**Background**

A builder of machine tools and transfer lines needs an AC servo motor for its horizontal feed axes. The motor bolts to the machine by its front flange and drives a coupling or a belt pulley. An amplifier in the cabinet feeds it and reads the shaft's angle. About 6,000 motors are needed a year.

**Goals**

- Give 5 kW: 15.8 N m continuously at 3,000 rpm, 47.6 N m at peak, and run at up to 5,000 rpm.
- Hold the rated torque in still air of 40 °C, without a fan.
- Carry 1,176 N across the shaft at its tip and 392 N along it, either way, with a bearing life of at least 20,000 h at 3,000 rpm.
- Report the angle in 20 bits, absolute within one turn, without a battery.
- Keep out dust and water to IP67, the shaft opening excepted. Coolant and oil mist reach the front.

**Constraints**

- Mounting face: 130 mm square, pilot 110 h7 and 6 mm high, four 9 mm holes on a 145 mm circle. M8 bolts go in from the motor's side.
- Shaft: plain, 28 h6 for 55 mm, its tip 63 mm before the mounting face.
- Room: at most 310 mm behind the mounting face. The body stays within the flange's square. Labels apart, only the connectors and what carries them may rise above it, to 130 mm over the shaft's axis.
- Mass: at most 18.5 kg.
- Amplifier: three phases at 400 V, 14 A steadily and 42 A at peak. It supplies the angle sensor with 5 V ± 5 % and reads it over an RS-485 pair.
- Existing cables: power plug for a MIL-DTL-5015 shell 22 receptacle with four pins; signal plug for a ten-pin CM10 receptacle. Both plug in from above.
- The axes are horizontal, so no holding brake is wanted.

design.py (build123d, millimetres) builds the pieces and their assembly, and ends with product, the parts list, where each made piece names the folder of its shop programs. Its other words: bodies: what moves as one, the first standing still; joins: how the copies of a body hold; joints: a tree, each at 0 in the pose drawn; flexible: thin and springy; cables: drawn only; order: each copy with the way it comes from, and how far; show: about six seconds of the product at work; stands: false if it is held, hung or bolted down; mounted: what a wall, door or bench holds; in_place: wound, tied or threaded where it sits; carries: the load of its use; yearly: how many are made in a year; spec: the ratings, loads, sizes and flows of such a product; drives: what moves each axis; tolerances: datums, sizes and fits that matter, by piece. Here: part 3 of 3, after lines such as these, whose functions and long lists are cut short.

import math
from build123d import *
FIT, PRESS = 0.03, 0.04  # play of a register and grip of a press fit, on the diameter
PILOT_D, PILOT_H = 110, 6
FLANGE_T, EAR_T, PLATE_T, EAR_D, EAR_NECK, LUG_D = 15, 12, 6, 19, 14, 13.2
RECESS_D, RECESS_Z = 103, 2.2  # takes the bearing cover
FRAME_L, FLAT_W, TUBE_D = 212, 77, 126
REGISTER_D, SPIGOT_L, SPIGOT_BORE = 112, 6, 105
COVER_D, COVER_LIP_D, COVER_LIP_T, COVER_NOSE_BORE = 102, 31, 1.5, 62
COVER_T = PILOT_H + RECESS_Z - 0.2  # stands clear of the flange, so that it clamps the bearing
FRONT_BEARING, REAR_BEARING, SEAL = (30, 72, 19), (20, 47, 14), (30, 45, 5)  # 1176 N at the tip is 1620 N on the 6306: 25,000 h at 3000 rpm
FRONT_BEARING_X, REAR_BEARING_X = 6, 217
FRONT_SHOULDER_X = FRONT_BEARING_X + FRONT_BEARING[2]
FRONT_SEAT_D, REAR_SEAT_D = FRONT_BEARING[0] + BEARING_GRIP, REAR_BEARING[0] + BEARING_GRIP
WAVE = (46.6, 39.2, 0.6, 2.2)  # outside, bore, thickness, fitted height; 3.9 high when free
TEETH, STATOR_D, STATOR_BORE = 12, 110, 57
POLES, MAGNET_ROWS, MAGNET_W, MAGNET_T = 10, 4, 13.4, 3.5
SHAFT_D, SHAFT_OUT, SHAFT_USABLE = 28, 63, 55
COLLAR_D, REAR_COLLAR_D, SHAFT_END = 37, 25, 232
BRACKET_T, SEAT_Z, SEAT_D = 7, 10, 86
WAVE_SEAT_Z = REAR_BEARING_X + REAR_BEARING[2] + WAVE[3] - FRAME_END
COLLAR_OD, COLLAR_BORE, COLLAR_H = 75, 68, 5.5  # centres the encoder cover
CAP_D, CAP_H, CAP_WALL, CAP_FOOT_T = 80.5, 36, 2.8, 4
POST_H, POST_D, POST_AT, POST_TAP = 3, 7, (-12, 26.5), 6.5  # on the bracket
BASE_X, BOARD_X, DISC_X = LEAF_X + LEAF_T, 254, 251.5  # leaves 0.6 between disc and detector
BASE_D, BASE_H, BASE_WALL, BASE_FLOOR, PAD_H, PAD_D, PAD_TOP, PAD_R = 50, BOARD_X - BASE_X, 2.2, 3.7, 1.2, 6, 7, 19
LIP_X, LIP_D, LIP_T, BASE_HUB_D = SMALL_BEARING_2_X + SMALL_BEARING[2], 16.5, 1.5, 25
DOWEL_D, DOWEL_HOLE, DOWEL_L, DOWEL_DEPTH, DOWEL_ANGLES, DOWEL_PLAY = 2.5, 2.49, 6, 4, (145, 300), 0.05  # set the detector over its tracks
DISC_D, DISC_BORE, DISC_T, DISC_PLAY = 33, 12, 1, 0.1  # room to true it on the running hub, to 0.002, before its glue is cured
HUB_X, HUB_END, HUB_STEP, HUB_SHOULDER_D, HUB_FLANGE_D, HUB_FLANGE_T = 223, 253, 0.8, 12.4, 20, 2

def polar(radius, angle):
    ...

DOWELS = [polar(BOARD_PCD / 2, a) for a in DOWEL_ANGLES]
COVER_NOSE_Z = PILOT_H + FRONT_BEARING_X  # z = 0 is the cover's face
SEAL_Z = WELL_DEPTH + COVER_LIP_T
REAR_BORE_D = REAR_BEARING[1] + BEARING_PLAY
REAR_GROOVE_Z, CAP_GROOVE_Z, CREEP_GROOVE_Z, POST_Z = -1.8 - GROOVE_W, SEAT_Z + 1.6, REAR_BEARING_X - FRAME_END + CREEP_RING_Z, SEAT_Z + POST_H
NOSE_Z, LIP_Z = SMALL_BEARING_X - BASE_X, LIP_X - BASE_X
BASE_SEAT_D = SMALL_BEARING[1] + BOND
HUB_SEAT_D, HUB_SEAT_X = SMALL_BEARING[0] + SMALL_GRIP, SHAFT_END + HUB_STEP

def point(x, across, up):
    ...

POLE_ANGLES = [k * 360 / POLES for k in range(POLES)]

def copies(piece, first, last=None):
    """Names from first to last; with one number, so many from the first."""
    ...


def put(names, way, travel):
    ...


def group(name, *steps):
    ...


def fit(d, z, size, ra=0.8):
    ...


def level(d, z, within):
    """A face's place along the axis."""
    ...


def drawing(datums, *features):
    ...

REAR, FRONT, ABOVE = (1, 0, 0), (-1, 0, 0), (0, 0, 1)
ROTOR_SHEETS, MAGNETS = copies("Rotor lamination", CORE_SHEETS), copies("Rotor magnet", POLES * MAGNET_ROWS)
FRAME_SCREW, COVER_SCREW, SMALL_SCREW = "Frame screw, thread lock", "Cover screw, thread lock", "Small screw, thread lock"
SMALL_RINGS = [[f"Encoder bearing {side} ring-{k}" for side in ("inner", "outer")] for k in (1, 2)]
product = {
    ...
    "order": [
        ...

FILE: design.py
        group("rotor", {"put": ["Shaft-1"]}, put("Balance ring-1", REAR, 225), put("@rotor core", REAR, 220),
              *[put(name, (0, *polar(1, POLE_ANGLES[k % POLES])), 10) for k, name in enumerate(MAGNETS)], put("Balance ring-2", REAR, 55), {"put": ["Rotor banding-1"], "in_place": "wound"},
              put(["Front bearing inner ring-1", "Front bearing outer ring-1"], FRONT, 95), put("Circlip-1", FRONT, 75), put(["Rear bearing inner ring-1", "Rear bearing outer ring-1"], REAR, 35)),
        group("bearing cover", {"put": ["Bearing cover-1"]}, put("Shaft seal-1", REAR, 20), put("Nose O-ring-1", REAR, 10)),
        group("bracket", {"put": ["Rear bracket-1"]}, put("Frame O-ring-2", FRONT, 15), put("Cover O-ring-1", REAR, 10), put("Wave washer-1", FRONT, 25), put("Bearing O-ring-1", FRONT, 15)),
        group("encoder board", {"put": ["Encoder board-1"]}, put(["Harness socket-1", "Lamp socket-1"], REAR, 10)),
        group("encoder", {"put": ["Encoder base-1"]}, put(copies("Board dowel", 2), REAR, 10), put("Encoder lamp-1", REAR, 20),
              put(SMALL_RINGS[1], FRONT, 15), put("Encoder hub-1", REAR, 35), put("Encoder wave washer-1", FRONT, 22), put(SMALL_RINGS[0], FRONT, 20), put("Encoder circlip-1", FRONT, 15),
              put("Encoder leaf-1", FRONT, 20), put(copies(SMALL_SCREW, 8, 9), FRONT, 25),
              put("Encoder disc-1", REAR, 10),  # trued under a microscope as the hub turns; what error is left is measured and stored on the board
              put("@encoder board", REAR, 10), put(copies(SMALL_SCREW, 3), REAR, 15), put("Lamp plug-1", REAR, 10)),
        group("encoder cover", {"put": ["Encoder cover-1"]}, put("Signal O-ring-1", ABOVE, 10), put(["Signal receptacle-1", *copies("Signal pin", 10)], ABOVE, 20), put(copies(SMALL_SCREW, 4, 7), ABOVE, 15)),
        {"put": ["Frame-1"]}, put("@stator", REAR, 215), put("Stator pin-1", ABOVE, 15),
        put("@flange", FRONT, 25), put(copies(FRAME_SCREW, 4), FRONT, 30),
        put("@rotor", FRONT, 265),
        put("@bearing cover", FRONT, 80), put(copies(COVER_SCREW, 3), FRONT, 20),
        put("Lead grommet-1", ABOVE, 15),  # over the phase leads, which come with the stator
        put("@bracket", REAR, 40), put(copies("Frame washer", 8), REAR, 10), put(copies(FRAME_SCREW, 5, 12), REAR, 25),
        put("Earth terminal-1", ABOVE, 10), put("Earth washer-1", ABOVE, 10), put("Earth screw-1", ABOVE, 15),
        put("Box gasket-1", ABOVE, 10), put("Connector box-1", ABOVE, 15), put("Power gasket-1", ABOVE, 10),
        put(["Power receptacle-1", *copies("Power pin", 4)], ABOVE, 20), put(copies("Box screw, thread lock", 4), ABOVE, 45),
        put("@encoder", REAR, 40), put("Hub screw, thread lock-1", REAR, 45), put(copies("Encoder screw, thread lock", 2), REAR, 25),
        put("Harness plug-1", REAR, 10),  # the rotor is then locked by direct current, and its angle stored in the encoder
        put("@encoder cover", REAR, 40), put(copies(COVER_SCREW, 4, 7), REAR, 45),
        put(["Nameplate-1", "Warning label-1"], ABOVE, 10), put("Voltage label-1", (0, -1, 0), 10), {"put": ["Thread tape-1"], "in_place": "wound"}, put("Shaft sleeve-1", FRONT, 60),
    ],
    "show": [{"move": {"shaft": 720}, "seconds": 1.5}, {"move": {"shaft": 630}, "seconds": 0.7}, {"move": {"shaft": 2160}, "seconds": 2, "steady": True}, {"move": {"shaft": 0}, "seconds": 2}],
    "tolerances": {
        "Shaft": drawing([(FRONT_SEAT_D, FRONT_SHOULDER_X - 8), (REAR_SEAT_D, REAR_BEARING_X + 7), (COLLAR_D - 3, FRONT_SHOULDER_X)],
                         fit(SHAFT_D, -SHAFT_USABLE, "h6"), fit(FRONT_SEAT_D, FRONT_SHOULDER_X - 8, "js5"), fit(REAR_SEAT_D, REAR_BEARING_X + 7, "js5"),
                         level(REAR_COLLAR_D - 2, REAR_BEARING_X, 0.05), level(REAR_SEAT_D - 4, SHAFT_END, 0.05)),  # the taper is gauged from this end, to 0.1
        "Frame": drawing([(REGISTER_D + 8, 0), (REGISTER_D, SPIGOT_L - 1)],
                         fit(REGISTER_D, SPIGOT_L - 1, "H7"), {**fit(REGISTER_D, FRAME_L - SPIGOT_L + 1, "H7"), "position": 0.03}, {**fit(STATOR_D, FRAME_L - 50, "JS7"), "position": 0.03},
                         level(REGISTER_D + 8, FRAME_L, 0.05)),
        "Front flange": drawing([(PILOT_D + 10, 0), (PILOT_D, -PILOT_H / 2)],
                                fit(PILOT_D, -PILOT_H / 2, "h7"), fit(FRONT_BEARING[1], FRONT_SHOULDER_X - 8, "H6"), fit(REGISTER_D - FIT, FLANGE_T + 1, "js7"),
                                level(RECESS_D - 4, RECESS_Z, 0.03), level(FRONT_BEARING[1] - 3, FRONT_SHOULDER_X, 0.03), level(TUBE_D - 2, FLANGE_T, 0.05)),
        "Bearing cover": drawing([(COVER_NOSE_BORE + 3, COVER_NOSE_Z), (FRONT_BEARING[1] - FIT, COVER_T + 0.5)],
                                 fit(FRONT_BEARING[1] - FIT, COVER_T + 0.5, "js7"), fit(SEAL[1], SEAL_Z + 3, "H8", 1.6), level(COVER_D - 4, COVER_T, 0.03)),
        "Rear bracket": drawing([(REGISTER_D + 8, 0), (REGISTER_D - FIT, -1)],
                                fit(REGISTER_D - FIT, -1, "js7"), fit(REAR_BORE_D, 0, "JS6"), fit(COLLAR_OD - FIT, SEAT_Z + 1, "js8", 1.6),
                                level(WAVE[1] + 3, WAVE_SEAT_Z, 0.05), {"at": [POST_AT[0] + 2.3, POST_AT[1], POST_Z], "place": 0.05}),
        "Encoder cover": drawing([(CAP_D, 0), (COLLAR_OD, 3)], fit(COLLAR_OD, 3, "H8", 1.6)),
        "Encoder base": drawing([(LIP_D + 1, LIP_Z), (BASE_SEAT_D, 0)], fit(BASE_SEAT_D, 0, "JS6"), {"at": [PAD_R + 2, 0, 0], "place": 0.05}, level(BASE_D - 3, BASE_H, 0.05),
                                *[{"at": [x, y, BASE_H - 2], "d": DOWEL_HOLE, "size": "JS7", "position": 0.04} for x, y in DOWELS]),
        "Encoder hub": drawing([(HUB_SEAT_D, LIP_X - 3), (HUB_SHOULDER_D - 1, LIP_X)], fit(HUB_SEAT_D, LIP_X - 3, "js5", 0.4), fit(DISC_BORE - DISC_PLAY, DISC_X + 0.5, "js8", 1.6),
                               level(HUB_FLANGE_D - 3, DISC_X, 0.05)),  # the taper is ground with the seat, and gauged from the shoulder to 0.05
    },
    "stands": False,
    "mounted": ["Front flange-1"],
    "carries": [{"on": ["Shaft-1"], "newtons": 1176}],
    "spec": {
        "size": [336, 130, 179], "grams": 16500, "volts": 400, "watts": 5000, "ip": 67, "rpm": 3000,
        "celsius": [-20, 110],  # from the store to the frame's heat at rated load
        "mates": [["Front flange-1", "PCD 145"]],
        "loads": [{"on": "Shaft-1", "newtons": 1176, "way": [0, 0, -1], "at": point(-SHAFT_OUT, 0, 0)}, {"on": "Shaft-1", "newtons": 392, "way": [1, 0, 0], "at": point(-SHAFT_OUT, 0, 0)}, {"joint": "shaft", "newton_metres": 47.6}],
    },
}
